**Background**

Water works, irrigation stations and factory cooling loops run clean cold water through small pump rooms. They need an electric close-coupled end-suction centrifugal pump that drops onto existing plinths and pipework. Fitters there work with simple tools and don't want to disturb the pipes when a pump needs repair.

**Goals**

- Deliver 100 m³/h at 27 m head.
- Run continuously in air up to 40 °C, unattended, with no routine greasing or adjustment.
- The motor must not be overloaded at any flow, even with the outlet valve fully open.
- Hold 10 bar working pressure and a 15 bar test, as is usual for EN 733 pumps.
- Wearing and sealing parts can be renewed while the pipes stay connected.
- Works cost of at most €700.

**Constraints**

- Volume: 3,000 a year.
- Inlet: DN80 PN16, horizontal, on the shaft's axis. Outlet: DN65 PN16, pointing up. Both must also take screwed pipe, G3 and G2½, and arrive closed against dirt.
- Shaft 160 mm above the plinth; inlet face 100 mm in front of the outlet's axis; outlet face 180 mm above the shaft.
- Four M12 anchors at 212 mm across and 95 mm along the shaft, centred under the outlet.
- Overall length at most 640 mm; dry mass at most 90 kg, for the hoists on site.
- Supply: 380 V, three-phase, 50 Hz. Existing feeders allow 20 A per pump. The starter belongs to the site and needs a signal when the motor overheats.
- IP54 for the motor; no opening may let a 12 mm test finger reach a moving part.
- The pump must be easy to fill, vent and drain.
- The maker is a pump and motor works. Its general lathes swing 400 mm, and larger work waits for one vertical lathe. Tooling must pay for itself within two years' output.

# The design

### What 27 m on a 20 A feeder leaves

Lifting 100 m³/h by 27 m puts 1000 × 9.81 × 0.0278 × 27 = 7.4 kW into the water. At 78% pump efficiency the shaft needs 9.4 kW. A two-pole motor turns at about 2,900 rpm, so the torque is 9,400 / 304 = 31 N m. I allow 70 N m at breakdown.

Other loads:

- Pressure on the casing's 176 mm rear opening: 24 kN at 10 bar, 36 kN at the test.
- Radial thrust on the impeller: about 480 N at shut-off, an estimate.
- Axial thrust: 34 m at shut-off is 3.3 bar, which on a 100 mm neck gives up to 2.6 kN.

### Where the pump comes apart

| Choice | Taken | Rejected, and why |
|---|---|---|
| Feet | Under the casing, with a bolted-on prop under the motor | Under the motor: with the motor out for repair, the casing would hang on the pipes |
| Shaft | One shaft through motor and impeller | Flange motor with a stub: an 80 mm shaft end finds only 16 mm free between shaft seal and lip seal, so the pump grows from 596 to about 660 mm, over the limit, and the impeller's overhang from 107 to about 170 mm |
| Front bearing | In the bracket that bolts to the casing | Separate lantern and motor shield: one more casting to machine, one more joint to align |
| Motor | 10 kW | 9.2 kW: the pump's peak of 9.7 kW would overload it. 11 kW: 19.2 × 11 / 10 = 21 A, over the feeder's limit |
| Vane outlet | 21.5° | Steeper: about 1 m more head, but the power would go on rising beyond the motor's rating |

Eight M10 bolts join casing and bracket. When they are out, motor, cover and impeller draw back together. The 163 mm impeller passes the 176 mm bore.

### Head against overload

The impeller is 163 mm across and 20 mm wide at its outlet, with six vanes. Its tip runs at π × 0.163 × 48.3 = 24.7 m/s and clears the tongue by 86 − 81.5 = 4.5 mm. A 160 mm impeller would do with a 9.2 kW motor at 17.7 A: I estimate its power to peak at 9.0 kW near 125 m³/h. But it would give only 26 m at 100 m³/h, a metre short. Winning that metre takes 160 × √(27 / 26) = 163 mm, which lifts the peak to about 9.0 × (163 / 160)⁴ = 9.7 kW. So the motor is rated 10 kW, at 17.7 × 10 / 9.2 = 19.2 A, because an open valve is a normal event here and a burnt winding is not.

A neck on each side and six 6 mm balancing holes cut the axial thrust to an estimated 620 N. Bronze wear rings leave about 0.4 mm on diameter round the necks. With 28 mm of shaft in the overhang and 36 mm between the bearings, 480 N bends the shaft by about 0.06 mm at the impeller and 0.09 mm at the front neck. The radial gap is 0.2 mm.

### Keeping 10 bar in

The scroll's walls are 7 mm over most of its length. Its most stressed place is the tongue, which ties the scroll's side walls together. I give it a 3 mm nose radius and 16 mm roots. Estimated stress there is 181 MPa at the test, against 250 MPa for the iron. That is too little for grey iron, which breaks without warning, so the casing is cast in ductile iron EN-GJS-400-15, at a higher price. It yields at 250 MPa but breaks only at 400 MPa.

At the test each casing bolt carries 36 / 8 = 4.5 kN. The back cover seals with an O-ring and is centred by the bracket. Two M6 bolts hold it there, so the shaft seal stays aligned when the unit is out of the casing.

Soft packing would need adjusting, so the shaft gets a 28 mm mechanical seal. It is rated for 16 bar, as a 12 bar seal would fall short of the test. Its drips fall through a 10 mm slot in the bracket, and a flinger and a lip seal keep them from the bearing.

### Getting 1.2 kW of heat out

The stator core is 175 mm across and 183 mm long. For 9.2 kW, 168 mm and 30 conductors a slot would do; 10 kW takes 168 × 10 / 9.2 = 183 mm, and 30 × 168 / 183 = 28 conductors keep the iron as fully used. Each phase carries 11.1 A in two 1.12 mm wires, or 5.6 A/mm². The estimated loss is 1.2 kW. A fan drives air along 40 fins on an aluminium housing. The same walls in iron would weigh 2.7 times as much and conduct heat less well.

The core is shrunk in with 0.22 mm. When hot, 0.1 mm is left, which presses with about 2 MPa. Over the core's surface at 0.15 friction that holds some 2.6 kN m, far above 70 N m, so no pin is needed.

A thermal protector in each phase opens at 150 °C. The three are in series and give the starter its signal.

### Pieces and processes at 3,000 a year

| Pieces | Material | Process and what it asks |
|---|---|---|
| Volute casing | Ductile iron EN-GJS-400-15 | Sand cast round cores. It swings 426 mm, so it takes the vertical lathe; its seats share one chucking |
| Bracket, back cover, bearing cap, counter flanges | Cast iron | Sand cast, turned. At 260 mm the bracket fits the general lathes |
| Impeller | Cast iron | Cast round one core, turned, broached, balanced |
| Wear rings | Bronze CuSn12 | Turned from tube |
| Shaft | Stainless steel 430 | Turned, milled, ground |
| Cores | Electrical steel M400-50A | Stamped, interlocked |
| Rotor cage | Aluminium A380, to be changed to pure aluminium | Die cast into the core |
| Housing, rear shield, terminal box, lid | Aluminium A380 | Die cast; fins and walls need draft |
| Prop | Aluminium A356 | Gravity die cast, milled |
| Fan; inlet and outlet caps | PP; LDPE | Injection moulded |
| Cowl | Steel DC01 | Drawn, pierced |
| Terminal board | BMC | Compression moulded |
| Slot liners, wedges, phase separators | Aramid paper | Die cut, formed |
| Stator winding | Copper | Wound, impregnated |
| Plugs; impeller washer, seal spacer | Brass C360; stainless steel 304 | Turned |
| Delta links | Brass C260 | Stamped |
| Flange gaskets; box and lid gaskets, flinger | EPDM; NBR | Die cut |

The housing's die is a dear tool, with a slide for each bank of fins. It casts all 40 fins at once, and two years' output spreads it over 6,000 pieces. Whether the tooling pays for itself in that time isn't shown: it has to be quoted and set against what it saves on each piece.

The main bought parts are the mechanical seal, 6307 and 6206 shielded bearings, lip seals, O-ring, circlips, keys, cable glands, protectors, terminal strip and fasteners. The bearings are greased for life and must be ordered with C3 clearance, because the fit and the hot rotor take some of it up.

### Building from the motor outwards

1. Wind the stator and shrink it into the hot housing.
2. Cast the cage into the rotor core, shrink the core onto the shaft, grind its outside and balance it.
3. Fit bearing cap, bearings and bracket to the rotor. Pass it through the stator: its 96.8 mm core clears the 98 mm bore.
4. Add wave washer, rear shield, fan, cowl and terminal box.
5. Fit flinger, back cover, seal, impeller and nut.
6. Bolt on casing and prop, fit vent and drain plugs, and test under pressure.
7. Add gaskets, counter flanges and caps.

### Check against the brief

| Target | Verdict |
|---|---|
| 27 m at 100 m³/h | Not met with the A380 cage, which turns too slowly: about a metre short. With pure aluminium 26 × (163 / 160)² = 27 m estimated, with nothing to spare; the 163 mm impeller has yet to prove it on the test bed |
| No overload at any flow | To be tested: 9.7 kW estimated peak, 10 kW rated |
| 20 A | To be tested: 19.2 A estimated |
| Continuous in 40 °C air | To be tested: winding about 90 K above the air |
| 10 bar, 15 bar test | To be tested: the shaft seal's 16 bar covers the test; in the casing the tongue decides |
| Ports, shaft height, anchors | Met: 100, 180 and 160 mm; slots at 212 × 95 mm |
| Screwed pipe; closed on arrival | Met: counter flanges G3 and G2½, two caps |
| Length 640 mm | Met: 596 mm |
| Mass 90 kg | Met: 83 kg, summed from the parts |
| Repair with pipes connected | Met: eight casing bolts |
| No greasing or adjustment | Not shown: shielded bearings and a sprung seal need no routine work, but the grease's life at running heat has yet to be worked out |
| Fill, vent, drain | To be tested: two G1/4 plugs, but some air stays at the scroll's top until the pump runs |
| 12 mm finger | To be tested: grille 8 mm, drip slot 10 mm; ribs cross the wide fin channels |
| IP54 | To be tested |
| €700 | Not costed; the shared bracket and the single shaft serve it, but the ductile casing, the 16 bar seal and the 10 kW motor add to it |

Weak spots that stay open:

- The power margin is only 0.3 kW. If the test bed shows a higher peak or less head, the vanes must be redrawn, or the buyer asked for a feeder that carries an 11 kW motor.
- A380 casts well but conducts much less than pure aluminium. I estimate that an A380 cage loses about 0.6 kW at full load. That is some 6% slip, or about 2,830 rpm instead of 2,900, and costs about a metre of head. So the cage must be changed to pure aluminium before the heat run, which comes first.
- The mechanical seal must never run dry. Nothing on the pump prevents that when it runs unattended, so I have to ask the buyer for a dry-run cut-out at the starter.
- The tongue has the least reserve in the casing. If it yields at 15 bar, it needs larger roots.

The core's length fixes the housing's die, so the die is cut only after the test bed and the heat run have borne out the 163 mm impeller and the 10 kW motor.

design.py (build123d, millimetres) builds the pieces and their assembly, and ends with product, the parts list, where each made piece names the folder of its shop programs. Its other words: bodies: what moves as one, the first standing still; joins: how the copies of a body hold; joints: a tree, each at 0 in the pose drawn; loose: taken away before the rest moves; order: each copy with the way it comes from, and how far; show: about six seconds of the product at work; comes_out: pulls right out; yearly: how many are made in a year; spec: the ratings, loads, sizes and flows of such a product; drives: what moves each axis; tools: tool points with their payload; harnesses: wires and cables with their ends, holds and runs, cut to length. Part 1 of 3:

FILE: design.py
"""Close-coupled end-suction centrifugal pump, DN80 / DN65, with its two-pole cage motor."""
import functools
import math

from build123d import *


# Places along x count from the outlet's axis, heights from the shaft's axis.
# Angles about the shaft start on the near side (-y) and rise over the top.
SHAFT_HEIGHT = 160
EDGE_BREAK = 0.3  # on the cut edges of casing and cowl that a hand meets

# Ports: EN 1092 PN16 flanges with screwed counter flanges (ISO 228 G3 and G2 1/2)
INLET_X, OUTLET_Z = -100, 180
INLET = dict(bore=80, rim=200, circle=160, bolts=8, face=138, gasket=2, raised=3, hub=112, hub_high=6, thread=87.88)
OUTLET = dict(bore=65, rim=185, circle=145, bolts=4, face=122, gasket=2, raised=2, hub=102, hub_high=6, thread=75.18)
FLANGE_RIM, RAISED_FACE, FACE_BLEND, FLANGE_HOLE, PIPE_PITCH = 17, 3, 2.4, 18, 2.309
INLET_GASKET, OUTLET_GASKET = (89, 144, 2.5), (77, 129, 2.5)  # centred by the bolts and squeezed by a fifth
OUTLET_FLAT_Y = -84
CAP_DEPTH, CAP_WALL, CAP_LIP, CAP_PIP = 11.5, 1.6, 90.5, (5, 0.4)
CAP_TIGHT = 0.9  # over the crests of the pipe threads, which are drawn at their roots
CAP_RIBS = (8, 0.8)  # count and width
OUTLET_CAP_HIGH, CAP_TAB, CAP_GRIP = 12, (22, 10), (3, 1.6)  # the outlet's cap sits down in the bore

# Volute casing
WALL, CAST_DRAFT = 7, 1.5
JOINT_X, RIM_D, BLEND = 57, 229, 3
DRUM_X, RIM_FRONT_X, DRUM_R = 8, 24, (92, 106)  # the back wall between scroll and rim
CASING_BOLTS, CASING_CIRCLE, CASING_LUG_R, LUG_BLEND = 8, 235, 12.5, 6
COVER_D, RECESS_D, RECESS_DEPTH, CASING_THREAD = 176, 190, 9, (10, 14.5)
CHAMBER_R, CHAMBER_X, CHAMBER_BLEND = 86, (-17, 20), 8
TONGUE_ANGLE, TONGUE_NOSE_R, TONGUE_ROOT_R = 56, 3, 16
# Sections of the scroll: angle, inner radius, outer radius, half width
SCROLL_OUT = [(60, 60, 95, 24), (80, 58, 100, 27), (100, 58, 103, 28), (120, 58, 106, 29), (140, 58, 109, 30),
              (160, 58, 112, 31), (180, 58, 115, 32), (200, 58, 118, 33), (220, 58, 121, 34), (240, 58, 124, 35), (260, 59, 128, 36),
              (280, 60, 132, 37), (300, 61, 136, 38), (320, 62, 140, 39), (340, 63, 143, 40), (360, 64, 146, 40.5)]
SCROLL_IN = [(60, 66, 85.5, 13), (80, 66, 91.5, 18), (100, 66, 96, 21), (120, 66, 99, 22), (140, 66, 102, 23),
             (160, 66, 105, 24), (180, 66, 108, 25), (200, 67, 111, 26), (220, 68, 114, 27), (240, 69, 117, 28),
             (260, 70, 121, 29), (280, 71, 125, 30), (300, 72, 129, 31), (320, 73, 133, 32), (340, 74, 136, 33),
             (360, 75, 139, 33.5)]
# Sections of the outlet neck: inner point (y, z), outer point (y, z), half width
NECK_OUT = [((-60, 23), (-138, 50), 40.5), ((-47, 46), (-115, 88), 40), ((-24, 68), (-92, 115), 39.5), ((2, 87), (-74, 136), 39),
            ((25, 110), (-61, 152), 39.5), ((38, 138), (-53, 163), 40), ((41, 172), (-48, 172), 40)]
NECK_IN = [((-75, 29), (-131, 48), 32.5), ((-67, 57), (-109, 84), 31), ((-46, 82), (-86, 111), 30.5), ((-18, 99), (-67, 131), 30.5),
           ((9, 114), (-51, 148), 31.5), ((26, 136), (-39, 163), 32), ((32, 160), (-33.5, 175), 32.5),
           ((32.5, 190), (-32.5, 190), 32.5)]
SCROLL_FULLNESS = 2.3
ARROW, ARROW_HIGH = [(-59, 93), (-43, 108), (-46, 113), (-28, 113), (-34, 98), (-37, 102), (-54, 87)], 1.2
FRONT_CONE = [(-60, 48), (-31, 83)]  # x and radius at the inlet neck and at the scroll
SPOKES, SPOKE_WIDE, POCKET_R, POCKET_DEPTH = 6, 21, (53, 77), 4
# Feet to EN 733: slots for M12 at 212 x 95
FOOT_LONG, FOOT_WIDE, FOOT_THICK, FEET_OVER = 125, 66, 16, 280
ANCHOR_ACROSS, ANCHOR_ALONG, ANCHOR_SLOT = 212, 95, 15
# Each leg has an I section: a web, a strut and a rib between them. Their ends: y, height over the floor, front, rear
LEG_WEB, LEG_STRUT = [(82, 1, -57, 50), (16, 42, -23, 4)], [(135.5, 15, -18, 15), (92, 110, -18, 15)]
WEB_HIGH, STRUT_THICK, STRUT_STEP, LEG_RIB = 12, 15, (-6, 2.5), 9
# Plugs G1/4
VENT_Y, VENT_Z, VENT_BOSS_R = -95, 124, 19
DRAIN_FACE_X, DRAIN_Z, DRAIN_BOSS = -42, -115, (44, 30)
PLUG_D, PLUG_PITCH, PLUG_LONG, PLUG_AF, PLUG_HEAD, PLUG_SLOT, PLUG_CORE = 13.16, 1.337, 12, 16, 5, (1.6, 2), 11.8
PLUG_RING, PORT_FACE, PORT_DEPTH, PORT_DRILLED = (13.3, 16, 1.5), 20, 14.5, 38
PLUG_NECK, PLUG_RELIEF = (13.1, 1.2), (11.2, 3.9)  # diameter and end; the neck centres the ring under the head
DRAIN_X = DRAIN_FACE_X - PLUG_RING[2]
PLUG_PORTS = [((0, VENT_Y, VENT_Z), (0, 0, -1)), ((DRAIN_X, 0, DRAIN_Z), (1, 0, 0))]

# Impeller, wear rings and shaft seal
IMPELLER_D, IMPELLER_WIDE, SHROUD, EYE_D, NECK_D = 163, 20, 4, 90, 100
VANES, VANE_THICK, VANE_START_R, VANE_BLEND = 6, 4, 37, 2.2
VANE_ANGLES = (24, 21.5)  # at inlet and outlet; with so flat an outlet the power peaks under the motor's rating
SHROUD_CONE, NECK_BLEND, BALANCE_R, BALANCE_D = 3.5, 8, 31, 6
HUB_X, HUB_D = (-12, 24), 42
WEAR_D, WEAR_LONG, WEAR_PLAY, WEAR_X = 108, 11, 0.5, (-37, 20)  # pressing in takes 0.09 off the play
WEAR_RING = NECK_D + WEAR_PLAY, WEAR_D + 0.1, WEAR_LONG  # the water pushes each ring against its shoulder
SPACER, IMPELLER_WASHER = (24.1, 44, 3), (16.5, 35, 7)  # bore, outside, thickness
SEAL_D, SEAT_D, SEAL_LONG, SEAT_LONG = 28, 43, 42.5, 8.5  # EN 12756
SEAL_X = HUB_X[1] + SPACER[2]
SEAL_SPRING, SEAL_SPRING_FREE = dict(wire=2.8, coil=39, turns=4, fitted=24), 45  # presses the faces with 60 N
BELLOWS_R, SEAL_HEAD_R, RETAINER, SEAT_R, SEAT_CUP = 17, 20, 1, 19.5, 1.5
COVER_COLLAR_X, COVER_BACK_X, COVER_HOLE, SEAT_DEPTH = (JOINT_X - RECESS_DEPTH, 54), 74, 34, 8
COVER_SPIGOT_R, COVER_COLLAR_R = COVER_D / 2 - 0.12, RECESS_D / 2 - 0.2  # free in the casing, as the bracket centres both
COVER_PILOT_D, COVER_PILOT_X, BRACKET_FLOOR_X = 172, 60.5, 61  # the cover's pilot and its register in the bracket
COVER_CIRCLE, COVER_BOLTS, COVER_THREAD, COVER_BOSS_R = 158, (0, 180), (6, 11), 6.5
WEEP_HOLE = 10  # on the same circle, at the lowest point of the drip chamber
ORING_BORE, ORING_CORD, ORING_X, ORING_GROOVE = 170, 3.5, 42, (4.7, 2.8)
FLINGER_X, FLINGER = 78, (26.4, 54, 3)  # stretched onto the shaft

# Bracket, housing and rear shield
BRACKET_FLANGE, BRACKET_BARREL_X, JOINT_SEAM = 14.5, 98, 0.9
BRACKET_NECK_R, BEARING_WALL_X, SPOT_FACE, SPOT_FACE_D, DRIP_SLOT = 68, 90, 1.5, 20, (36, 10)
BARREL_R, HOUSING_X = 94, (132, 359)
REGISTER_D, SPIGOT_LONG, SPIGOT_PLAY, CORE_SHOULDER, BORE_DRAFT = 176, 6, 0.035, 1, 1.1
PROP_THREAD, PLINTH_THREAD, EARTH_THREAD = (8, 15), (6, 15), (5, 10)
PROP_HOLE = 63  # from the middle plane; the blind holes end 2.5 short of the core's seat
LUG_ANGLES, LUG_CIRCLE, LUG_R, LUG_WIDE = (30, 150, 270), 190, 103, 20
BRACKET_LUG, HOUSING_LUG, SHIELD_LUG, LUG_RELIEF = 14, 18, 18, 28
HOUSING_R, HOUSING_LUG_R, DIE_DRAFT, DIE_BLEND = 92, (LUG_R, 105), 2.5, 0.8
FIN_TIP, FIN_ROOT_R, FIN_LEAN, END_BAND = 1.6, 1.5, 3, 3
FINS = [(6, 105), (18, 104), (30, 102), (42.5, 99), (58, 84)]  # from the middle plane, reach of the tip
PAD_FACE, PAD_EDGE, PAD_LONG, PAD_X, PAD_HOLE = 85, 72.5, 21, (200, 272), 60
PAD_BEAD, PAD_RING, PAD_WALL = 3, (6.5, 9.3, 1.2), 2  # the ring's radii and depth
PAD_PINS = (12.4, 4.6)  # pitch and size of two pins that core the prop's pads beside the thread
EARTH_PAD, EARTH_PAD_X, PIP_D = (17, 21, 1.5), 180, 7
SHIELD_WALL, SHIELD_FLOOR_X, SHIELD_BACK_X, SHIELD_RIBS, SHIELD_LUG_WIDE = 4.5, 397, 410, 6, 17.5
SHIELD_CONE, SHIELD_RIB, SHIELD_LUG_CORE = (7, 50), (72, 2.4, 1.8), (8.5, 7)  # depth and radius; reach, width, height
GUARD_ANGLES, GUARD_RIB = (30, 41.5, 48.5, 60), (104, 2.2, 10)  # in each quarter; reach, width, height
PROP_SOLE, PROP_THICK, PROP_LUG, PROP_RELIEF, PROP_STOCK = 43, 23, 10, 16, 1.5
PROP_RIM, PROP_WEB, PROP_FORK, PROP_SHOULDER, PROP_LEDGE = 7, 6, 46, 63, (1.2, 6)
PROP_WEB_EDGE = [(PROP_FORK - 1, 59.5, 2), (34.5, 59, 3), (13, 23, 6)]

# Shaft, bearings and active parts
SHAFT_X, SHAFT_THREAD, IMPELLER_BORE, COLLAR_D, CORE_SEAT_D, FAN_BORE = (-42, 443), 16, 24, 43, 36, 28
FRONT_BEARING, FRONT_BEARING_X = dict(bore=35, split=49.4, outside=80, wide=21), 97  # 6307-2Z/C3
REAR_BEARING, REAR_BEARING_X = dict(bore=30, split=40.2, outside=62, wide=16), 381  # 6206-2Z/C3
LIP_WIDE, FRONT_LIP_D, FRONT_LIP_X, REAR_LIP_D = 7, 52, 86, 47
BEARING_CAP_D, BEARING_CAP_THICK, BEARING_CAP_CIRCLE, BEARING_CAP_ANGLES = 106, 12, 94, (90, 210, 330)
BEARING_CAP_X, BEARING_CAP_RECESS, BEARING_CAP_THREAD = FRONT_BEARING_X + FRONT_BEARING["wide"], (70, 2), 6
BEARING_BOSS_X = BEARING_CAP_X - 0.05  # the cap nips the outer ring, then seats on the boss and bends no further
CAP_SCREW_SEAT, BONDED_RING, BONDED_LIP = (12, 2), (8.25, 11, 1), (6.7, 0.15)  # keep the drips out of the motor
WAVE_WASHER = dict(outside=61.6, bore=52.3, thick=0.7, high=2.8)
BEARING_CLIP = dict(groove=33, lug=5.6, back=3.9, hole=2.5)  # DIN 471
FAN_CLIP = dict(groove=26.6, lug=4.7, back=3.2, hole=2)  # DIN 471
CLIP_THICK, CLIP_GROOVE = 1.5, 1.6
KEY_WIDE, KEY_HIGH, KEY_SUNK, KEY_IN_HUB = 8, 7, 4, 3.3  # DIN 6885
IMPELLER_KEY, FAN_KEY = dict(x=7, long=25), dict(x=424.5, long=20)
CORE_X, CORE_LONG, STATOR_D, STATOR_BORE, AIR_GAP = 168, 183, 175, 98, 0.6
STATOR_TIGHT = 0.22  # a shrink fit: 80 MPa in the cold housing, and 0.1 is left with the housing at 95 C and the core at 105 C
SLOTS, SLOT_R, TOOTH, SLOT_MOUTH, LINER, LINER_CUFF = 30, (50, 67.5), 4.6, 3, 0.25, 4
WEDGE, WEDGE_LAP, WEDGE_BEND = 0.35, 4, 0.5  # a channel over the coil, whose legs lie inside the liner
SLOT_SPLAY = math.pi / SLOTS
SLOT_ROUND = (SLOT_R[1] * math.sin(SLOT_SPLAY) - TOOTH / 2) / (1 + math.sin(SLOT_SPLAY))
HEAD_LONG, HEAD_R, HEAD_GAP, LACING = 38, (53, 78), 6, (3, 0.3)
COIL_GROUPS, SEPARATOR_R, SEPARATOR_Z = 6, (56, 75), (7, 36)  # paper between the phases in the coil ends
SEPARATOR_START, SEPARATOR_SPAN = -15, 80  # degrees about the shaft
BARS, BAR_R, ROTOR_TOOTH, SKEW = 26, (31.5, 47.8), 4.6, 360 / SLOTS  # closed slots, skewed by one of the stator's
END_RING, RING_WALL = (46, 96, 21), 6.5  # bore, outside, length; a groove cores it out to the die's walls
RING_BLADES, RING_BLADE, RING_PEG = 8, (19, 3, 25), (5, 17)  # they stir the air; the pegs take balancing washers
CONDUCTORS, STRANDS, WIRE_D, PHASE_AMPS = 28, 2, 1.12, 11.1  # in a slot, wires in hand
ROTOR_D = STATOR_BORE - 2 * AIR_GAP

# Fan and cowl
FAN_X, FAN_HUB, FAN_D, FAN_WIDE, FAN_BLADES, FAN_WALL = 413, 24, 172, 34, 7, 2.5
FAN_DISH, FAN_FLAT_R, FAN_BLADE, FAN_CORED, FAN_TIGHT, FAN_BORE_DRAFT = (6, -4), 40, (2.8, 1.4), 27.2, 0.1, 0.6
COWL_X, COWL_STEP_X, COWL_R, COWL_SHEET = (348, 464), (409, 418), (110.5, 107), 1
COWL_SCREW_X, COWL_SCREWS = 369, LUG_ANGLES[:2]  # the bottom lug only centres the cowl
COWL_SEAT_R = COWL_R[0] - COWL_SHEET - 0.1
GRILLE_HOLE, GRILLE_PITCH, GRILLE_R = 8, 11, 76

# Terminal box
BOX_X, PLINTH_Z, PLINTH = 191, 112, (88, 85)
BOX_SIZE, BOX_RIM, BOX_CORNER, BOX_HIGH, BOX_EAR, BOX_BEVEL, BOX_DRAFT = (106, 124), (106, 130), (14, 23), 56, 9, 7, 1.5
BOX_WALL, BOX_FLOOR, BOX_SCREWS = 2.5, 4, (73, 70)
BOX_LAND = 10  # round each screw a bare land passes through the gasket and seats on the plinth
GASKET_SHEET, GASKET = 1.5, 1.2  # rubber of 50 Shore, free and squeezed
LID_SIZE, LID_SCREWS, LID_RIM, LID_HIGH, LID_PANEL = (110, 131), (97, 118), 5, 12, (69, 85, 0.6)
GLAND_Z, GLAND_Y, GLAND_PITCH, GLAND_RING = 29, 63.8, 1.5, 1  # z counts from the box's underside
CONTROL_GLAND = dict(side=-1, thread=20, long=8, flats=24, high=24, hexagon=6.5, neck=20.4, seal=17.2, cable=(7, 13))
SUPPLY_GLAND = dict(side=1, thread=25, long=9, flats=30, high=30, hexagon=7.2, neck=25.8, seal=21.6, cable=(9, 17))
GLAND_PAD = (52, 73)  # width at its foot and under the ears
LEAD_HOLE_X, LEAD_HOLE, PLINTH_CORED = 160, (15, 52), 28
BOARD_X, BOARD, STUD_PITCH, STUD_SEAT = 10, (64, 40, 14), 20, 9.5
LINK_WIDE, LINK_THICK, RING_LUG, STUD_HOLE, BOARD_SEAT = 10, 1, 0.8, 5.3, 6
STRIP_AT, EARTH_AT, BOSS_HIGH = (-16, -45), (21, 44), 8.5
STRIP_PITCH, STRIP_WIDE, STRIP_WIRE_Z, STRIP_SCREWS = 8, 16.5, 3.4, 8.4
PROTECTOR, PROTECTOR_X, PROTECTOR_R, PROTECTOR_ANGLES = (8, 16, 4), 147, 73.5, (42, 90, 138)  # one bedded in each phase

HEXAGONS = {5: (8, 3.5, 4.7), 6: (10, 4, 5.2), 8: (13, 5.3, 6.8), 10: (16, 6.4, 8.4), 16: (24, 10, 14.8)}  # flats, head, nut
FLANGE_NUT_HIGH = 13  # DIN 934
TAPS = {2.5: (0.45, 2.05), 4: (0.7, 3.3), 5: (0.8, 4.2), 6: (1, 5), 8: (1.25, 6.8), 10: (1.5, 8.5)}  # pitch, core hole
CLEARANCE = {4: 4.5, 5: 5.5, 6: 6.6, 8: 9, 10: 11}
BOX_SCREW_HOLE = CLEARANCE[PLINTH_THREAD[0]]
SOCKET_HEADS = {6: (10, 5), 8: (13, 6)}  # head, key
WASHERS = {5: (5.3, 10, 1), 8: (8.4, 16, 1.6), 16: (17, 30, 3)}  # bore, outside, thickness
SPRING_WASHERS = {4: (4.4, 7, 1.2), 5: (5.6, 9.2, 1.2), 6: (6.5, 9.9, 1.6), 8: (8.8, 14.8, 2)}
SOCKET_WASHER = (8.8, 12.7, 2)  # under M8 socket heads
PAN_HEADS = {2.5: (5, 2.1), 4: (8, 3.1), 5: (9.5, 3.7)}
ON_FLOOR = (Align.CENTER, Align.CENTER, Align.MIN)
HANGING = (Align.CENTER, Align.CENTER, Align.MAX)


def polar(radius, angle):
    """(y, z) of a place about the shaft."""
    return -radius * math.cos(math.radians(angle)), radius * math.sin(math.radians(angle))


def straddle(count):
    """Angles of a bolt ring that straddles the centre lines."""
    return [(k + 0.5) * 360 / count for k in range(count)]


def across(x):
    return Plane.YZ.offset(x)


def meridian(angle):
    """The plane through the shaft at that angle: (x, radius)."""
    return Plane.XY.rotated((180 - angle, 0, 0))


def outline(points, plane=Plane.XY):
    """A face through corners (u, v) or (u, v, corner radius)."""
    turning = sum(a[0] * b[1] - a[1] * b[0] for a, b in zip(points, points[1:] + points[:1]))
    with BuildSketch(plane) as sketch:
        Polygon(*[p[:2] for p in (points if turning > 0 else points[::-1])], align=None)
        for p in points:
            if len(p) > 2:
                fillet(sketch.vertices().sort_by_distance((p[0], p[1], 0))[0], p[2])
    return sketch.sketch


def both_sides(points):
    """Half an outline and its mirror image about u = 0."""
    return points + [(-p[0], *p[1:]) for p in reversed(points)]


def corners(size):
    return [(u * size[0] / 2, v * size[1] / 2) for u in (-1, 1) for v in (-1, 1)]


def oblong(size, radius, u=0, v=0):
    """Corners of a rounded rectangle about (u, v)."""
    return [(u + a * size[0] / 2, v + b * size[1] / 2, radius) for a, b in ((1, -1), (1, 1), (-1, 1), (-1, -1))]


def lean(depth, angle=DIE_DRAFT):
    """How far a drafted wall stands out at that depth."""
    return depth * math.tan(math.radians(angle))


def seams(builder):
    """The edges where the last feature meets the body, from front to rear."""
    return builder.edges(Select.NEW).sort_by(lambda edge: tuple(round(v, 3) for v in edge.center()))


def rod(at, along, diameter, length):
    return Solid.make_cylinder(diameter / 2, length, Plane(at, z_dir=along))


def tapped(at, along, size, depth):
    """The room of a blind tapped hole: thread, two pitches of core hole and the drill's point."""
    pitch, core = TAPS[size]
    end = depth + 2 * pitch
    with BuildPart() as hole:
        revolve(outline([(0, 0), (size / 2, 0), (size / 2, depth), (core / 2, depth), (core / 2, end), (0, end + 0.3 * core)], Plane.XZ), Axis.Z)
    return Plane(at, z_dir=along) * hole.part


def ring(bore, outside, thick):
    with BuildPart() as part:
        with BuildSketch():
            Circle(outside / 2)
            Circle(bore / 2, mode=Mode.SUBTRACT)
        extrude(amount=thick)
    return part.part


def turned(points):
    """A round part about z from its corners (r, z)."""
    with BuildPart() as part:
        revolve(outline(points, Plane.XZ), Axis.Z)
    return part.part


# ---------------------------------------------------------------- wet end

def duct_section(inner, outer, half, fullness):
    """A rounded section of the volute between two points (y, z); fullness 2 is an ellipse."""
    a, b = Vector(0, *inner), Vector(0, *outer)
    points = []
    for k in range(16):
        c, s = math.cos(k * math.pi / 8), math.sin(k * math.pi / 8)
        swell = (abs(c) ** fullness + abs(s) ** fullness) ** (-1 / fullness)
        points.append((a + b) / 2 + ((a - b) / 2 * c + Vector(half * s, 0, 0)) * swell)
    return Wire([Edge.make_spline(points, periodic=True, parameters=list(range(17)))])


def volute(scroll, neck):
    """Scroll and outlet neck, as two lofts that meet on the far side."""
    wires = [duct_section(polar(r0, angle), polar(r1, angle), half, SCROLL_FULLNESS) for angle, r0, r1, half in scroll]
    wires += [duct_section(*row, max(2, SCROLL_FULLNESS - 0.06 * k)) for k, row in enumerate(neck)]
    far = [row[0] for row in scroll].index(200)
    return [Solid.make_loft(wires[:far + 1]), Solid.make_loft(wires[far:])]


def lugged_rim(x):
    """Outline of the joint between casing and bracket."""
    with BuildSketch(across(x)) as rim:
        Circle(RIM_D / 2)
        with PolarLocations(CASING_CIRCLE / 2, CASING_BOLTS, 180 / CASING_BOLTS):
            Circle(CASING_LUG_R)
        fillet([v for v in rim.vertices() if abs(math.hypot(v.X, v.Y) - RIM_D / 2) < 0.01 and abs(v.Y) > 1], LUG_BLEND)
    return rim.sketch


def foot_sole():
    """The far sole, slotted at both ends and drafted from the parting."""
    outer, inner, end = FEET_OVER / 2, FEET_OVER / 2 - FOOT_WIDE, FOOT_LONG / 2
    with BuildPart() as sole:
        with BuildSketch(Plane.XY.offset(-SHAFT_HEIGHT)) as plan:
            add(outline([(0, outer + 1), (-end, outer - 1), (-end, inner), (end, inner), (end, outer - 1)]))
            with Locations((-end, ANCHOR_ACROSS / 2), (end, ANCHOR_ACROSS / 2)):
                SlotCenterToCenter(FOOT_LONG - ANCHOR_ALONG, ANCHOR_SLOT, mode=Mode.SUBTRACT)
            fillet(plan.vertices().group_by(Axis.X)[0] + plan.vertices().group_by(Axis.X)[-1], BLEND)
        extrude(amount=FOOT_THICK)
        fillet(sole.edges().group_by(Axis.Z)[-1], 1.5)
    return sole.part


def leg_web():
    with BuildPart() as web:
        loft([outline(oblong((rear - front, WEB_HIGH), 2, (front + rear) / 2, z + WEB_HIGH / 2 - SHAFT_HEIGHT), Plane.XZ.offset(-y))
              for y, z, front, rear in LEG_WEB], ruled=True)
    return web.part


def leg_strut():
    """Its face steps back in front of the parting."""
    x, step = STRUT_STEP
    with BuildPart() as strut:
        loft([outline([(front, y - STRUT_THICK, BLEND), (rear, y - STRUT_THICK, BLEND), (rear, y, 2), (x + 1.5, y, 2), (x - 1.5, y - step, 5),
                       (front, y - step, 2)], Plane.XY.offset(z - SHAFT_HEIGHT)) for y, z, front, rear in LEG_STRUT], ruled=True)
    return strut.part


def casing_foot():
    """The far sole with its web and strut, which end inside the scroll."""
    with BuildPart() as foot:
        add(foot_sole())
        add(leg_strut())
        fillet(foot.edges(Select.NEW), BLEND)
        add(leg_web())
        fillet(foot.edges(Select.NEW), BLEND)
    return foot.part


def leg_rib():
    """Its edges lie inside web, sole, strut and scroll."""
    web = [(y, z + WEB_HIGH / 2) for y, z, *_ in reversed(LEG_WEB)]
    strut = [(y - STRUT_THICK / 2, z) for y, z, *_ in LEG_STRUT]
    with BuildPart() as rib:
        extrude(outline(web + strut, Plane.YZ.shift_origin((0, 0, -SHAFT_HEIGHT))), LEG_RIB / 2, both=True)
    return rib.part


def drain_boss():
    with BuildPart() as boss:
        with BuildSketch(across(DRAIN_FACE_X)):
            with Locations((0, DRAIN_Z)):
                RectangleRounded(*DRAIN_BOSS, 3)
        extrude(amount=-DRAIN_FACE_X)
        fillet(boss.edges().group_by(Axis.X)[-1], 2.5)
        fillet(boss.edges().group_by(Axis.X)[0], 1)
    return boss.part


def casing_drum():
    """The back wall and the rim with the bolts' lugs; it starts inside the scroll."""
    (inner, outer), reach = DRUM_R, CASING_CIRCLE / 2 + CASING_LUG_R + 5
    with BuildPart() as drum:
        revolve(outline([(DRUM_X, 0), (DRUM_X, inner), (RIM_FRONT_X, outer, 8), (RIM_FRONT_X + 1, reach), (JOINT_X, reach), (JOINT_X, 0)]), Axis.X)
        extrude(lugged_rim(JOINT_X), -JOINT_X, mode=Mode.INTERSECT)
        fillet(drum.faces().sort_by_distance((RIM_FRONT_X, 0, RIM_D / 2 - 1))[0].outer_wire().edges(), 4)
    return drum.part


def cone_pocket():
    """The hollow between two spokes of the front cone, on the far side."""
    neck, scroll = [Vector(*corner) for corner in FRONT_CONE]
    slope = Plane(neck, x_dir=scroll - neck, z_dir=(0, 0, -1))  # u runs up the cone, v into the wall
    start, end = [(r - neck.Y) / slope.x_dir.Y for r in POCKET_R]
    apex = SPOKE_WIDE / 2 / math.sin(math.pi / SPOKES)
    with BuildPart() as pocket:
        revolve(outline([(start, -3), (end, -3), (end - 1, POCKET_DEPTH, BLEND), (start + 1, POCKET_DEPTH, BLEND)], slope), Axis.X)
        sector = outline([(0, 0), *[polar(-2 * scroll.Y, side * 180 / SPOKES) for side in (-1, 1)]], Plane.YZ.shift_origin((0, apex, 0)))
        extrude(sector, INLET_X, mode=Mode.INTERSECT)
        mouth = pocket.faces().sort_by_distance(slope.from_local_coords(((start + end) / 2, -3, 0)))[0]
        fillet([edge for flank in pocket.faces().filter_by(GeomType.PLANE) for edge in flank.edges() if edge not in mouth.edges()], 2.2)
    return pocket.part


def flange_profile(port):
    """Corners (depth, radius) of a casing's flange, from the middle of its face to the back of its rim."""
    face, rim = port["face"] / 2, port["rim"] / 2
    return [(0, 0), (0, face), (RAISED_FACE, face, FACE_BLEND), (RAISED_FACE, rim, 1), (RAISED_FACE + FLANGE_RIM, rim, 2)]


def outlet_flange():
    """With a flat on its near side."""
    with BuildPart() as flange:
        add(turned([(r, OUTLET_Z - depth, *blend) for depth, r, *blend in flange_profile(OUTLET) + [(RAISED_FACE + FLANGE_RIM, 0)]]))
        flat = both_sides([(60, OUTLET_FLAT_Y + 2), (60, -OUTLET["rim"])]) + [(0, OUTLET_FLAT_Y)]
        extrude(outline(flat), OUTLET_Z, mode=Mode.SUBTRACT)
    return flange.part


@functools.cache
def casing_body():
    """The casing's outside, without waterways and holes."""
    (start, scroll), (neck, cone), foot, pocket = volute(SCROLL_OUT, NECK_OUT), FRONT_CONE, casing_foot(), cone_pocket()
    with BuildPart() as body:
        add(start)
        add(scroll)
        fillet(body.edges(Select.NEW), 5)
        add([foot, foot.mirror(Plane.XZ)])
        fillet(body.edges(Select.NEW), 4)
        add([leg_rib(), leg_rib().mirror(Plane.XZ)])
        fillet(body.edges(Select.NEW), 2.5)
        # bosses of drain and vent
        add(drain_boss())
        fillet(body.edges(Select.NEW), BLEND)
        with Locations((0, VENT_Y, 0)):
            add(turned([(0, 70), (VENT_BOSS_R + 1.5, 70), (VENT_BOSS_R, VENT_Z, 2), (0, VENT_Z)]))
        fillet(body.edges(Select.NEW), 7)
        add(casing_drum())
        fillet(body.edges(Select.NEW).filter_by_position(Axis.X, RIM_FRONT_X / 2, JOINT_X), 2.5)
        # inlet flange, neck and front cone
        flange = [(INLET_X + depth, *rest) for depth, *rest in flange_profile(INLET)]
        revolve(outline([*flange, (flange[-1][0], neck[1], 6), (*neck, 10), (*cone, 6), (-14, CHAMBER_R), (14, CHAMBER_R), (14, 0)]), Axis.X)
        fillet(body.edges(Select.NEW), BLEND)
        add([pocket.rotate(Axis.X, k * 360 / SPOKES) for k in range(SPOKES)], mode=Mode.SUBTRACT)
        add(outlet_flange())
        fillet(body.edges(Select.NEW), 4)
        # cast arrow that shows the way of turning
        arrow = extrude(outline(ARROW, across(-25)), -25, mode=Mode.PRIVATE)
        add(arrow & scroll.moved(Pos(-ARROW_HIGH, 0, 0)))
    return body.part


@functools.cache
def waterway():
    """The room that the casing's sand core leaves: inlet, chamber, scroll and neck."""
    front, back = CHAMBER_X
    # the throat opens fully up to the tongue, which ties the side walls together and runs into them with round roots
    with BuildPart() as throat:
        revolve(outline([(front + 1, 70), (front + 1, 104), (back, 104), (back, 70)], meridian(TONGUE_ANGLE)), Axis.X, TONGUE_ANGLE)
        fillet(throat.edges().filter_by(Axis((0, 0, 0), (0, *polar(1, TONGUE_ANGLE)))), TONGUE_ROOT_R)
    with BuildPart() as room:
        revolve(outline([(INLET_X - 1, 0), (INLET_X - 1, INLET["bore"] / 2), (-62, INLET["bore"] / 2), (WEAR_X[0] - 3, EYE_D / 2),
                         (WEAR_X[0] + WEAR_LONG, EYE_D / 2), (WEAR_X[0] + WEAR_LONG, WEAR_D / 2 + 5), (front, CHAMBER_R, CHAMBER_BLEND),
                         (back, CHAMBER_R), (back, 0)]), Axis.X)
        add(volute(SCROLL_IN, NECK_IN))
        add(throat.part)
        fillet(room.edges(Select.NEW), TONGUE_NOSE_R)
    return room.part


def casing_seats():
    """Corners of the seats of wear ring, cover and bracket, which are bored in one chucking."""
    ring_floor, step, recess = WEAR_X[0], CHAMBER_X[1] - 2, JOINT_X - RECESS_DEPTH
    return [(ring_floor - 2, NECK_D / 2 + 1.5), (ring_floor, NECK_D / 2 + 1.5), (ring_floor, WEAR_D / 2), (step - 4, WEAR_D / 2),
            (step - 4, CHAMBER_R - 1), (step, COVER_D / 2), (recess - 2, COVER_D / 2), (recess, COVER_D / 2 + 0.8), (recess, RECESS_D / 2),
            (JOINT_X, RECESS_D / 2)]


def make_volute_casing():
    seats = casing_seats()
    with BuildPart() as casing:
        add(casing_body())
        add(waterway(), mode=Mode.SUBTRACT)
        revolve(outline([(seats[0][0], 0), *seats, (JOINT_X, 0)]), Axis.X, mode=Mode.SUBTRACT)
        for port, plane in ((INLET, across(INLET_X)), (OUTLET, Plane((0, 0, OUTLET_Z), x_dir=(1, 0, 0), z_dir=(0, 0, -1)))):
            with BuildSketch(plane):
                with PolarLocations(port["circle"] / 2, port["bolts"], 180 / port["bolts"]):
                    Circle(FLANGE_HOLE / 2)
            extrude(amount=RAISED_FACE + FLANGE_RIM, mode=Mode.SUBTRACT)
        add([tapped((JOINT_X, *polar(CASING_CIRCLE / 2, a)), (-1, 0, 0), *CASING_THREAD) for a in straddle(CASING_BOLTS)], mode=Mode.SUBTRACT)
        # G1/4 ports, spot-faced for their sealing rings
        for mouth, way in PLUG_PORTS:
            with Locations(Plane(mouth, z_dir=way)):
                add(turned([(0, -8), (PORT_FACE / 2, -8), (PORT_FACE / 2, PLUG_RING[2]), (PLUG_D / 2, PLUG_RING[2]), (PLUG_D / 2, PORT_DEPTH),
                            (PLUG_CORE / 2, PORT_DEPTH), (PLUG_CORE / 2, PORT_DRILLED), (0, PORT_DRILLED)]), mode=Mode.SUBTRACT)
    return casing.part


def counter_flange(port):
    """Its raised face lies on z = 0."""
    top = port["raised"] + FLANGE_RIM
    mouth, bore = top + port["hub_high"], port["thread"] / 2
    with BuildPart() as flange:
        revolve(outline([(bore + 1, 0), (port["face"] / 2, 0), (port["face"] / 2, port["raised"]), (port["rim"] / 2, port["raised"], 1),
                         (port["rim"] / 2, top, 1.5), (port["hub"] / 2 + 1, top, 2), (port["hub"] / 2, mouth, 1.5), (bore + 1, mouth),
                         (bore, mouth - 1), (bore, 1)], Plane.XZ), Axis.Z)
        with PolarLocations(port["circle"] / 2, port["bolts"], 180 / port["bolts"]):
            Hole(FLANGE_HOLE / 2)
    return flange.part


def make_inlet_counter_flange():
    return counter_flange(INLET)


def make_outlet_counter_flange():
    return counter_flange(OUTLET)


def make_inlet_gasket():
    return ring(*INLET_GASKET)


def make_outlet_gasket():
    return ring(*OUTLET_GASKET)


def cap_radius(port):
    return (port["thread"] + CAP_TIGHT) / 2 - 0.64 * PIPE_PITCH


def make_inlet_cap():
    """With the pip of its gate in the middle; its lip lies on z = 0."""
    r, floor, (pip, high) = cap_radius(INLET), CAP_WALL - CAP_DEPTH, CAP_PIP
    with BuildPart() as cap:
        revolve(outline([(0, -CAP_DEPTH), (r - 1, -CAP_DEPTH, 3.2), (r, -3), (r, 0), (CAP_LIP / 2, 0), (CAP_LIP / 2, CAP_WALL, 1.2),
                         (r - 1.3, CAP_WALL, 2), (r - 2.3, floor, 1.6), (pip / 2, floor, 2), (pip / 4, floor + high, 2), (0, floor + high)],
                        Plane.XZ), Axis.Z)
        # thin ribs, into which the thread's crests cut
        root = INLET["thread"] / 2 + 0.02
        rib = extrude(outline([(r - 0.8, 0), (root, 0), (root, -3), (r - 0.8, floor + 2)], Plane.XZ), CAP_RIBS[1] / 2, both=True, mode=Mode.PRIVATE)
        with PolarLocations(0, CAP_RIBS[0]):
            add(rib)
        fillet([edge for edge in cap.edges(Select.NEW) if edge.center().Z < -0.1], 0.4)
    return cap.part


def make_outlet_cap():
    """A tapered cup that grips the pipe thread with its rim only, and has a tab to pull it by; it stands on z = 0."""
    r, (wide, high), (rim, taper) = cap_radius(OUTLET), CAP_TAB, CAP_GRIP
    with BuildPart() as cap:
        revolve(outline([(0, 0), (r - taper, 0, 1.6), (r, OUTLET_CAP_HIGH - rim), (r, OUTLET_CAP_HIGH),
                         (r + 0.2 - CAP_WALL, OUTLET_CAP_HIGH), (r + 0.2 - taper - CAP_WALL, CAP_WALL, 0.8), (0, CAP_WALL)], Plane.XZ), Axis.Z)
        with BuildSketch(Plane.XY.offset(CAP_WALL)):
            SlotOverall(wide, CAP_WALL)
        extrude(amount=high, taper=1)
        fillet(cap.faces().filter_by(Plane.XY).sort_by(Axis.Z)[1].inner_wires()[0].edges(), 0.6)
    return cap.part


def make_plug():
    """G1/4; its head bears on z = 0."""
    with BuildPart() as plug:
        add(hexagon(PLUG_AF, PLUG_HEAD))
        Cylinder(PLUG_NECK[0] / 2, PLUG_NECK[1], align=HANGING)
        Cylinder(PLUG_RELIEF[0] / 2, PLUG_RELIEF[1], align=HANGING)
        with Locations((0, 0, -PLUG_LONG)):
            Cylinder(PLUG_D / 2, PLUG_LONG - PLUG_RELIEF[1], align=ON_FLOOR)
        chamfer(plug.edges().group_by(Axis.Z)[0], 1)
        with Locations((0, 0, PLUG_HEAD)):
            Box(2 * PLUG_AF, *PLUG_SLOT, align=HANGING, mode=Mode.SUBTRACT)
    return plug.part


def make_wear_ring():
    with BuildPart() as wear:
        add(ring(*WEAR_RING))
        chamfer(wear.edges().filter_by(GeomType.CIRCLE), 0.5)
    return wear.part


def vane_section():
    """A backward-curved vane: the one arc that has both of its angles."""
    inner, outer = VANE_START_R, (IMPELLER_D - VANE_THICK) / 2 + 0.5
    first, last = [r * math.cos(math.radians(angle)) for r, angle in zip((inner, outer), VANE_ANGLES)]
    bend = (outer ** 2 - inner ** 2) / (2 * (last - first))
    centre = math.sqrt(inner ** 2 + bend ** 2 - 2 * bend * first)
    turn = {r: math.degrees(math.acos((r ** 2 + centre ** 2 - bend ** 2) / (2 * r * centre))) for r in (inner, (inner + outer) / 2, outer)}
    with BuildSketch() as vane:
        with BuildLine():
            camber = ThreePointArc(*[polar(r, turn[r] - turn[inner]) for r in turn])
        SlotArc(camber, VANE_THICK)
    return vane.sketch


def impeller_vanes():
    with BuildPart() as vanes:
        with BuildSketch(across(-IMPELLER_WIDE / 2 - 14)):
            with PolarLocations(0, VANES):
                add(vane_section())
        extrude(amount=IMPELLER_WIDE + 16)
    return vanes.part


def impeller_passages():
    """The room of the impeller's sand core."""
    half, tip = IMPELLER_WIDE / 2, IMPELLER_D / 2 + 4
    with BuildPart() as room:
        revolve(outline([(WEAR_X[0] - 1, 0), (WEAR_X[0] - 1, EYE_D / 2), (-half - 4, EYE_D / 2, 14), (-half, tip), (half, tip),
                         (half, HUB_D / 2, 20), (HUB_X[0], HUB_D / 2 - 1), (HUB_X[0], 0)]), Axis.X)
        add(impeller_vanes(), mode=Mode.SUBTRACT)
        fillet(room.edges(Select.NEW), VANE_BLEND)
    return room.part


def make_impeller():
    """Closed, with a neck on each side; its origin is the middle of its outlet."""
    side, tip, neck, rear = IMPELLER_WIDE / 2 + SHROUD, IMPELLER_D / 2, NECK_D / 2, WEAR_X[1] + WEAR_LONG - 1
    with BuildPart() as impeller:
        revolve(outline([(WEAR_X[0], 0), (WEAR_X[0], neck - 0.5), (WEAR_X[0] + 0.5, neck), (-side - SHROUD_CONE, neck, NECK_BLEND), (-side, tip),
                         (side, tip), (side, neck, 3), (rear, neck), (rear, neck - 5), (side + 1, neck - 6, 3), (side + 1, HUB_D / 2 + 1, 3),
                         (HUB_X[1], HUB_D / 2), (HUB_X[1], 0)]), Axis.X)
        add(impeller_passages(), mode=Mode.SUBTRACT)
        with BuildSketch(across(HUB_X[0])):
            Circle(IMPELLER_BORE / 2)
            Rectangle(KEY_WIDE, IMPELLER_BORE / 2 + KEY_IN_HUB, align=(Align.CENTER, Align.MIN))
            with PolarLocations(BALANCE_R, VANES, 180 / VANES):
                Circle(BALANCE_D / 2)
        extrude(amount=HUB_X[1] - HUB_X[0], mode=Mode.SUBTRACT)
    return impeller.part


def make_impeller_washer():
    return ring(*IMPELLER_WASHER)


def make_seal_spacer():
    return ring(*SPACER)


def cover_cast_faces():
    """Corners of the cover's dry back and of its seal chamber."""
    face, ring_floor, mouth = WEAR_X[1], WEAR_X[1] + WEAR_LONG, SEAL_X + SEAL_LONG - SEAT_DEPTH
    back = [(COVER_PILOT_X, 80), (face + 9, 76, 4), (face + 9, 63, 3), (ring_floor + 10, 60, 3), (ring_floor + 11, 41, 5),
            (COVER_BACK_X - 6, 34, 4), (COVER_BACK_X, 28, 4)]
    return back, [(mouth, 28), (mouth - 3, 28), (ring_floor + 2, 34, 3), (ring_floor + 2, NECK_D / 2 + 1.5)]


def cover_body(profile, stock=0):
    """The cover of that profile, with two bosses in its dry back for the bolts that hold it to the bracket."""
    floor, top = WEAR_X[1] + 5, COVER_PILOT_X + stock
    with BuildPart() as body:
        revolve(outline(profile, meridian(90)), Axis.X)
        with Locations(*[Plane((0, *polar(COVER_CIRCLE / 2 - 1, a)), z_dir=(1, 0, 0), x_dir=(0, *polar(1, a))) for a in COVER_BOLTS]):
            add(turned([(0, floor), *[(COVER_BOSS_R + lean(COVER_PILOT_X - x, CAST_DRAFT), x) for x in (floor, top)], (0, top)]))
        fillet(body.edges(Select.NEW).filter_by_position(Axis.X, floor, top - 1), 2)
    return body.part


def make_back_cover():
    """Closes the casing and carries the rear wear ring and the seal's seat; its origin lies on the outlet's axis."""
    face, seat_floor, ring_floor, pilot = WEAR_X[1], SEAL_X + SEAL_LONG, WEAR_X[1] + WEAR_LONG, COVER_PILOT_D / 2 - SPIGOT_PLAY
    back, chamber = cover_cast_faces()
    with BuildPart() as cover:
        add(cover_body([(face, WEAR_D / 2), (face, COVER_SPIGOT_R - 1), (face + 2, COVER_SPIGOT_R), (COVER_COLLAR_X[0], COVER_SPIGOT_R),
                        *[(x, COVER_COLLAR_R) for x in COVER_COLLAR_X], (COVER_COLLAR_X[1], pilot), (COVER_PILOT_X - 1, pilot),
                        (COVER_PILOT_X, pilot - 0.6), *back, (COVER_BACK_X, COVER_HOLE / 2), (seat_floor, COVER_HOLE / 2),
                        (seat_floor, SEAT_D / 2), (seat_floor - SEAT_DEPTH + 1.5, SEAT_D / 2), (seat_floor - SEAT_DEPTH, SEAT_D / 2 + 0.6),
                        *chamber, (ring_floor, NECK_D / 2 + 1.5), (ring_floor, WEAR_D / 2)]))
        add([tapped((COVER_PILOT_X, *polar(COVER_CIRCLE / 2, a)), (-1, 0, 0), *COVER_THREAD) for a in COVER_BOLTS], mode=Mode.SUBTRACT)
        with BuildSketch():
            with Locations((ORING_X, COVER_D / 2)):
                Rectangle(ORING_GROOVE[0], 2 * ORING_GROOVE[1])
        revolve(axis=Axis.X, mode=Mode.SUBTRACT)
    return cover.part


def make_flinger():
    return ring(*FLINGER)


# ---------------------------------------------------------------- motor

def motor_lugs(x, inner, outer):
    """The three lugs that join the housing to bracket and rear shield."""
    with BuildSketch(across(x)) as lugs:
        with PolarLocations(0, len(LUG_ANGLES), 180 - LUG_ANGLES[0]):
            add(outline([(inner, -LUG_WIDE / 2 - 1), (outer, -LUG_WIDE / 2, 2), (outer, LUG_WIDE / 2, 2), (inner, LUG_WIDE / 2 + 1)]))
    return lugs.sketch


def bracket_body():
    """The bracket's outside: pump flange, neck and barrel."""
    back, mouth = JOINT_X + BRACKET_FLANGE, HOUSING_X[0]
    with BuildPart() as body:
        extrude(lugged_rim(JOINT_X), BRACKET_FLANGE, taper=CAST_DRAFT)
        fillet(body.edges().group_by(Axis.X)[-1], 2)
        revolve(outline([(JOINT_X, 0), (back, BARREL_R), (back, BRACKET_NECK_R, 5), (BRACKET_BARREL_X, BRACKET_NECK_R, 5),
                         (BRACKET_BARREL_X, BARREL_R - 1, 4), (mouth - 6, BARREL_R - 0.4), (mouth - 6, BARREL_R), (mouth, BARREL_R), (mouth, 0)]), Axis.X)
        extrude(motor_lugs(mouth, BARREL_R - 6, LUG_R), -BRACKET_LUG)
        # reliefs for the bolts' heads and a ring spanner
        with Locations(*[Plane((mouth - BRACKET_LUG, *polar(LUG_CIRCLE / 2 + 3.5, a)), z_dir=(-1, 0, 0)) for a in LUG_ANGLES]):
            add(turned([(0, 0), (LUG_RELIEF / 2, 0, 2.2), (LUG_RELIEF / 2, 24), (0, 24)]), mode=Mode.SUBTRACT)
    return body.part


def bracket_cast_faces():
    """Corners of the drip chamber and of the room of the coil ends."""
    drip = [(BRACKET_FLOOR_X, BRACKET_NECK_R - 7), (BEARING_WALL_X, BRACKET_NECK_R - 9, 4), (BEARING_WALL_X, 35, 3), (FRONT_LIP_X, 33)]
    coils = [(BEARING_BOSS_X, BEARING_CAP_D / 2 + 1), (BRACKET_BARREL_X + WALL, BEARING_CAP_D / 2 + 2, 4), (BRACKET_BARREL_X + WALL, 79.5, 4),
             (HOUSING_X[0] + SPIGOT_LONG, 82.5)]
    return drip, coils


def drain_slot():
    """Under the flinger, too narrow for a finger"""
    with BuildPart() as slot:
        with BuildSketch(Plane((FLINGER_X + FLINGER[2], 0, -BRACKET_NECK_R - WALL))):
            SlotOverall(*DRIP_SLOT, rotation=90)
        extrude(amount=3.5 * WALL)
    return slot.part


def bracket_floor_holes():
    """Place and diameter of the holes for the cover's bolts, and of the weep hole."""
    holes = [*[(angle, CLEARANCE[COVER_THREAD[0]]) for angle in COVER_BOLTS], (270, WEEP_HOLE)]
    return [((BRACKET_FLOOR_X, *polar(COVER_CIRCLE / 2, angle)), diameter) for angle, diameter in holes]


def make_motor_bracket():
    """Pump flange, neck and the motor's front shield in one; its origin lies on the outlet's axis."""
    back, mouth, spigot, pilot = JOINT_X + BRACKET_FLANGE, HOUSING_X[0], REGISTER_D / 2 - SPIGOT_PLAY, RECESS_D / 2 - SPIGOT_PLAY
    nose, end, seat = COVER_COLLAR_X[1], HOUSING_X[0] + SPIGOT_LONG, FRONT_BEARING["outside"] / 2
    drip, coils = bracket_cast_faces()
    with BuildPart() as bracket:
        add(bracket_body())
        chamfer(bracket.faces().sort_by(Axis.X)[0].outer_wire().edges(), JOINT_SEAM)
        revolve(outline([(nose, 0), (nose, pilot - 0.6), (nose + 0.6, pilot), (JOINT_X, pilot), (JOINT_X, 0)]), Axis.X)
        revolve(outline([(mouth, 0), (mouth, spigot), (end - 1, spigot), (end, spigot - 0.6), (end, 0)]), Axis.X)
        # the cover's register; the seats of lip seal and bearing lie between the two cast rooms
        revolve(outline([(nose, 0), (nose, COVER_PILOT_D / 2 + 1), (nose + 1, COVER_PILOT_D / 2), (BRACKET_FLOOR_X, COVER_PILOT_D / 2), *drip,
                         (FRONT_LIP_X, FRONT_LIP_D / 2 + 0.4), (FRONT_LIP_X + 1, FRONT_LIP_D / 2),
                         (FRONT_BEARING_X - 2, FRONT_LIP_D / 2), (FRONT_BEARING_X - 2, seat - 5), (FRONT_BEARING_X, seat - 5), (FRONT_BEARING_X, seat),
                         (BEARING_BOSS_X - 1, seat), (BEARING_BOSS_X, seat + 0.5), *coils, (end, 0)]), Axis.X, mode=Mode.SUBTRACT)
        add(drain_slot(), mode=Mode.SUBTRACT)
        add([rod(at, (1, 0, 0), diameter, back - BRACKET_FLOOR_X) for at, diameter in bracket_floor_holes()], mode=Mode.SUBTRACT)
        for diameter, way, depth in ((CLEARANCE[10], -1, BRACKET_FLANGE), (SPOT_FACE_D, 1, SPOT_FACE)):
            add([rod((back - SPOT_FACE, *polar(CASING_CIRCLE / 2, a)), (way, 0, 0), diameter, depth) for a in straddle(CASING_BOLTS)], mode=Mode.SUBTRACT)
        add([rod((FRONT_LIP_X, *polar(BEARING_CAP_CIRCLE / 2, a)), (1, 0, 0), CLEARANCE[BEARING_CAP_THREAD], BEARING_CAP_X - FRONT_LIP_X)
             for a in BEARING_CAP_ANGLES], mode=Mode.SUBTRACT)
        add([rod((BEARING_WALL_X, *polar(BEARING_CAP_CIRCLE / 2, a)), (1, 0, 0), *CAP_SCREW_SEAT) for a in BEARING_CAP_ANGLES], mode=Mode.SUBTRACT)
        add([rod((mouth, *polar(LUG_CIRCLE / 2, a)), (-1, 0, 0), CLEARANCE[8], BRACKET_LUG) for a in LUG_ANGLES], mode=Mode.SUBTRACT)
    return bracket.part


def make_bearing_cap():
    bore, recess, depth = COLLAR_D / 2 + 0.5, BEARING_CAP_RECESS[0] / 2, BEARING_CAP_RECESS[1]
    with BuildPart() as cap:
        revolve(outline([(bore, depth), (recess, depth), (recess, 0), (BEARING_CAP_D / 2, 0), (BEARING_CAP_D / 2, BEARING_CAP_THICK, 1),
                         (bore, BEARING_CAP_THICK)], Plane.XZ), Axis.Z)
        with PolarLocations(BEARING_CAP_CIRCLE / 2, len(BEARING_CAP_ANGLES), 180):
            Hole(BEARING_CAP_THREAD / 2)
    return cap.part


def fin_half(fin, height):
    """Half the thickness of a fin at that distance from the shaft's middle plane."""
    return FIN_TIP / 2 + lean(fin[1] - height)


def fin_section(x):
    """Four banks of parallel fins, one for each slide of the die."""
    with BuildSketch(across(x)) as fins:
        Circle(HOUSING_R)
        with PolarLocations(0, 4):
            for middle, tip in FINS:
                root = math.sqrt(HOUSING_R ** 2 - middle ** 2) - 3
                half = fin_half((middle, tip), root)
                with Locations((-middle, 0), (middle, 0)):
                    add(outline(both_sides([(half, root), (FIN_TIP / 2, tip, 0.6)])))
        fillet([v for v in fins.vertices() if abs(math.hypot(v.X, v.Y) - HOUSING_R) < 0.01 and abs(v.Y) > 1], FIN_ROOT_R)
    return fins.sketch


def corner_block(corners_, start, end):
    """A block on the housing's near upper corner, with ends that draw toward both of its slides."""
    tip, root = 112, 80
    with BuildPart() as block:
        extrude(outline([(-y, z, *r) for y, z, *r in corners_], across(start - 3)), end - start + 6)
        wedge = [(start - lean(tip - root), root), (end + lean(tip - root), root), (end, tip), (start, tip)]
        extrude(outline(wedge, meridian(45)), PAD_FACE, both=True, mode=Mode.INTERSECT)
    return block.part

def housing_lugs(x, way, reach, stock):
    """The bolts' lugs at one end: two lie between the outer side fins, one between the bottom fins."""
    low, half, root = FINS[-2][0] - 0.3, FINS[0][0] - 0.5, HOUSING_R - 3
    high = FINS[-1][0] - 4.5  # short of the outermost fin, for a wall that freezes sound
    with BuildPart() as lugs:
        with BuildSketch(across(x - way * stock)):
            add(outline(both_sides([(reach, low), (reach, high), (reach / 2, high + lean(reach / 2, CAST_DRAFT))])))
            add(outline(both_sides([(half, -reach - 3), (half + lean(reach + 3), 0)])))
        extrude(amount=way * (HOUSING_LUG + 3))
        revolve(outline([(x - way * stock, root), (x - way * stock, reach), (x + way * (HOUSING_LUG + lean(LUG_R - reach)), reach, 1),
                         (x + way * (HOUSING_LUG + lean(LUG_R - root)), root)]), Axis.X, mode=Mode.INTERSECT)
    return lugs.part


def plinth_block(half, stock):
    with BuildPart() as block:
        with BuildSketch(Plane((BOX_X, 0, PLINTH_Z + stock))):
            Rectangle(PLINTH[0] - 2 * lean(stock), 2 * half)
        extrude(amount=PAD_FACE - 6 - PLINTH_Z, taper=-DIE_DRAFT)
    return block.part


def plinth_room():
    """What the upper slide cores out of the plinth and its screw bosses, and the leads' way through the barrel"""
    top, (x, y), (u, v) = PLINTH_Z + 1, [size / 2 - 3 for size in PLINTH], [size / 2 - BOX_LAND / 2 - 0.5 for size in BOX_SCREWS]
    quarter = [(x, v, 4), (u, v, 5), (u, y, 4)]
    with BuildPart() as room:
        plan = outline(both_sides([(a, -b, r) for a, b, r in reversed(quarter)] + quarter), Plane((BOX_X, 0, top)))
        extrude(plan, PAD_FACE - 5 - top, taper=DIE_DRAFT)
        add(rod((HOUSING_X[0], 0, 0), (1, 0, 0), 2 * HOUSING_R, 2 * PLINTH[0]).rotate(Axis.X, 180), mode=Mode.SUBTRACT)
        fillet(room.edges(Select.NEW), 1.2)
        with BuildSketch(Plane((LEAD_HOLE_X, 0, HOUSING_R + 1))):
            RectangleRounded(*LEAD_HOLE, 4)
        extrude(amount=-16, taper=4)
        with Locations(*[(BOX_X + a, b, top) for a, b in corners(BOX_SCREWS)]):
            add(turned([(0, 0), (2.4, 0), (1.9, -PLINTH_CORED, 1), (0, -PLINTH_CORED)]))
    return room.part


def pad_pocket(x, long, span, mouth, floor):
    """A pocket that the upper slide cores into a block on the near side, down to that floor or to the barrel."""
    with BuildPart() as pocket:
        plan = oblong((long, span[1] - span[0]), 2, x, -sum(span) / 2)
        extrude(outline(plan, Plane.XY.offset(mouth)), floor - mouth, taper=1.2)
        add(rod((x - long, 0, 0), (1, 0, 0), 2 * HOUSING_R - 4, 2 * long), mode=Mode.SUBTRACT)
        fillet([edge for edge in pocket.edges() if edge.bounding_box().max.Z < mouth - 1], DIE_BLEND)
    return pocket.part


def pad_cores():
    """What the upper and the lower slide take out of the pads, which would not freeze sound if solid"""
    long, flank, edge, ledge, floor = PAD_LONG - 2 * PAD_WALL, FINS[-2][0] + 2.5, PAD_EDGE - 1.5, PAD_EDGE + 1, FINS[-1][0] + 0.5
    inner = [pad_pocket(x, long, (flank, edge), PAD_FACE, floor) for x in PAD_X]
    outer = [pad_pocket(x, long, (PAD_EDGE + PAD_BEAD + 0.8, PAD_FACE - PAD_WALL - 0.2), ledge, flank - 1) for x in PAD_X]
    earth = pad_pocket(EARTH_PAD_X + 1, long - 1, (PAD_HOLE, PAD_FACE - 4.5), ledge + 4, flank + 1)
    beside_thread = [pad_pocket(PAD_X[1], long, (flank, PROP_HOLE - PROP_THREAD[0]), PAD_FACE, floor),
                     pad_pocket(PAD_X[1], long, (PAD_EDGE + 1.2, PAD_FACE - PAD_WALL - 0.2), ledge + PAD_BEAD, flank - 1),
                     *[pad_pocket(PAD_X[1] + side * PAD_PINS[0] / 2, PAD_PINS[1], (edge - PAD_PINS[1], edge), PAD_FACE, floor) for side in (-1, 1)]]
    upper, lower = [near + [core.mirror(Plane.XZ) for core in near] for near in (inner + outer, inner[:1] + outer[:1] + beside_thread)]
    return upper + [earth], [core.mirror(Plane.XY) for core in lower]
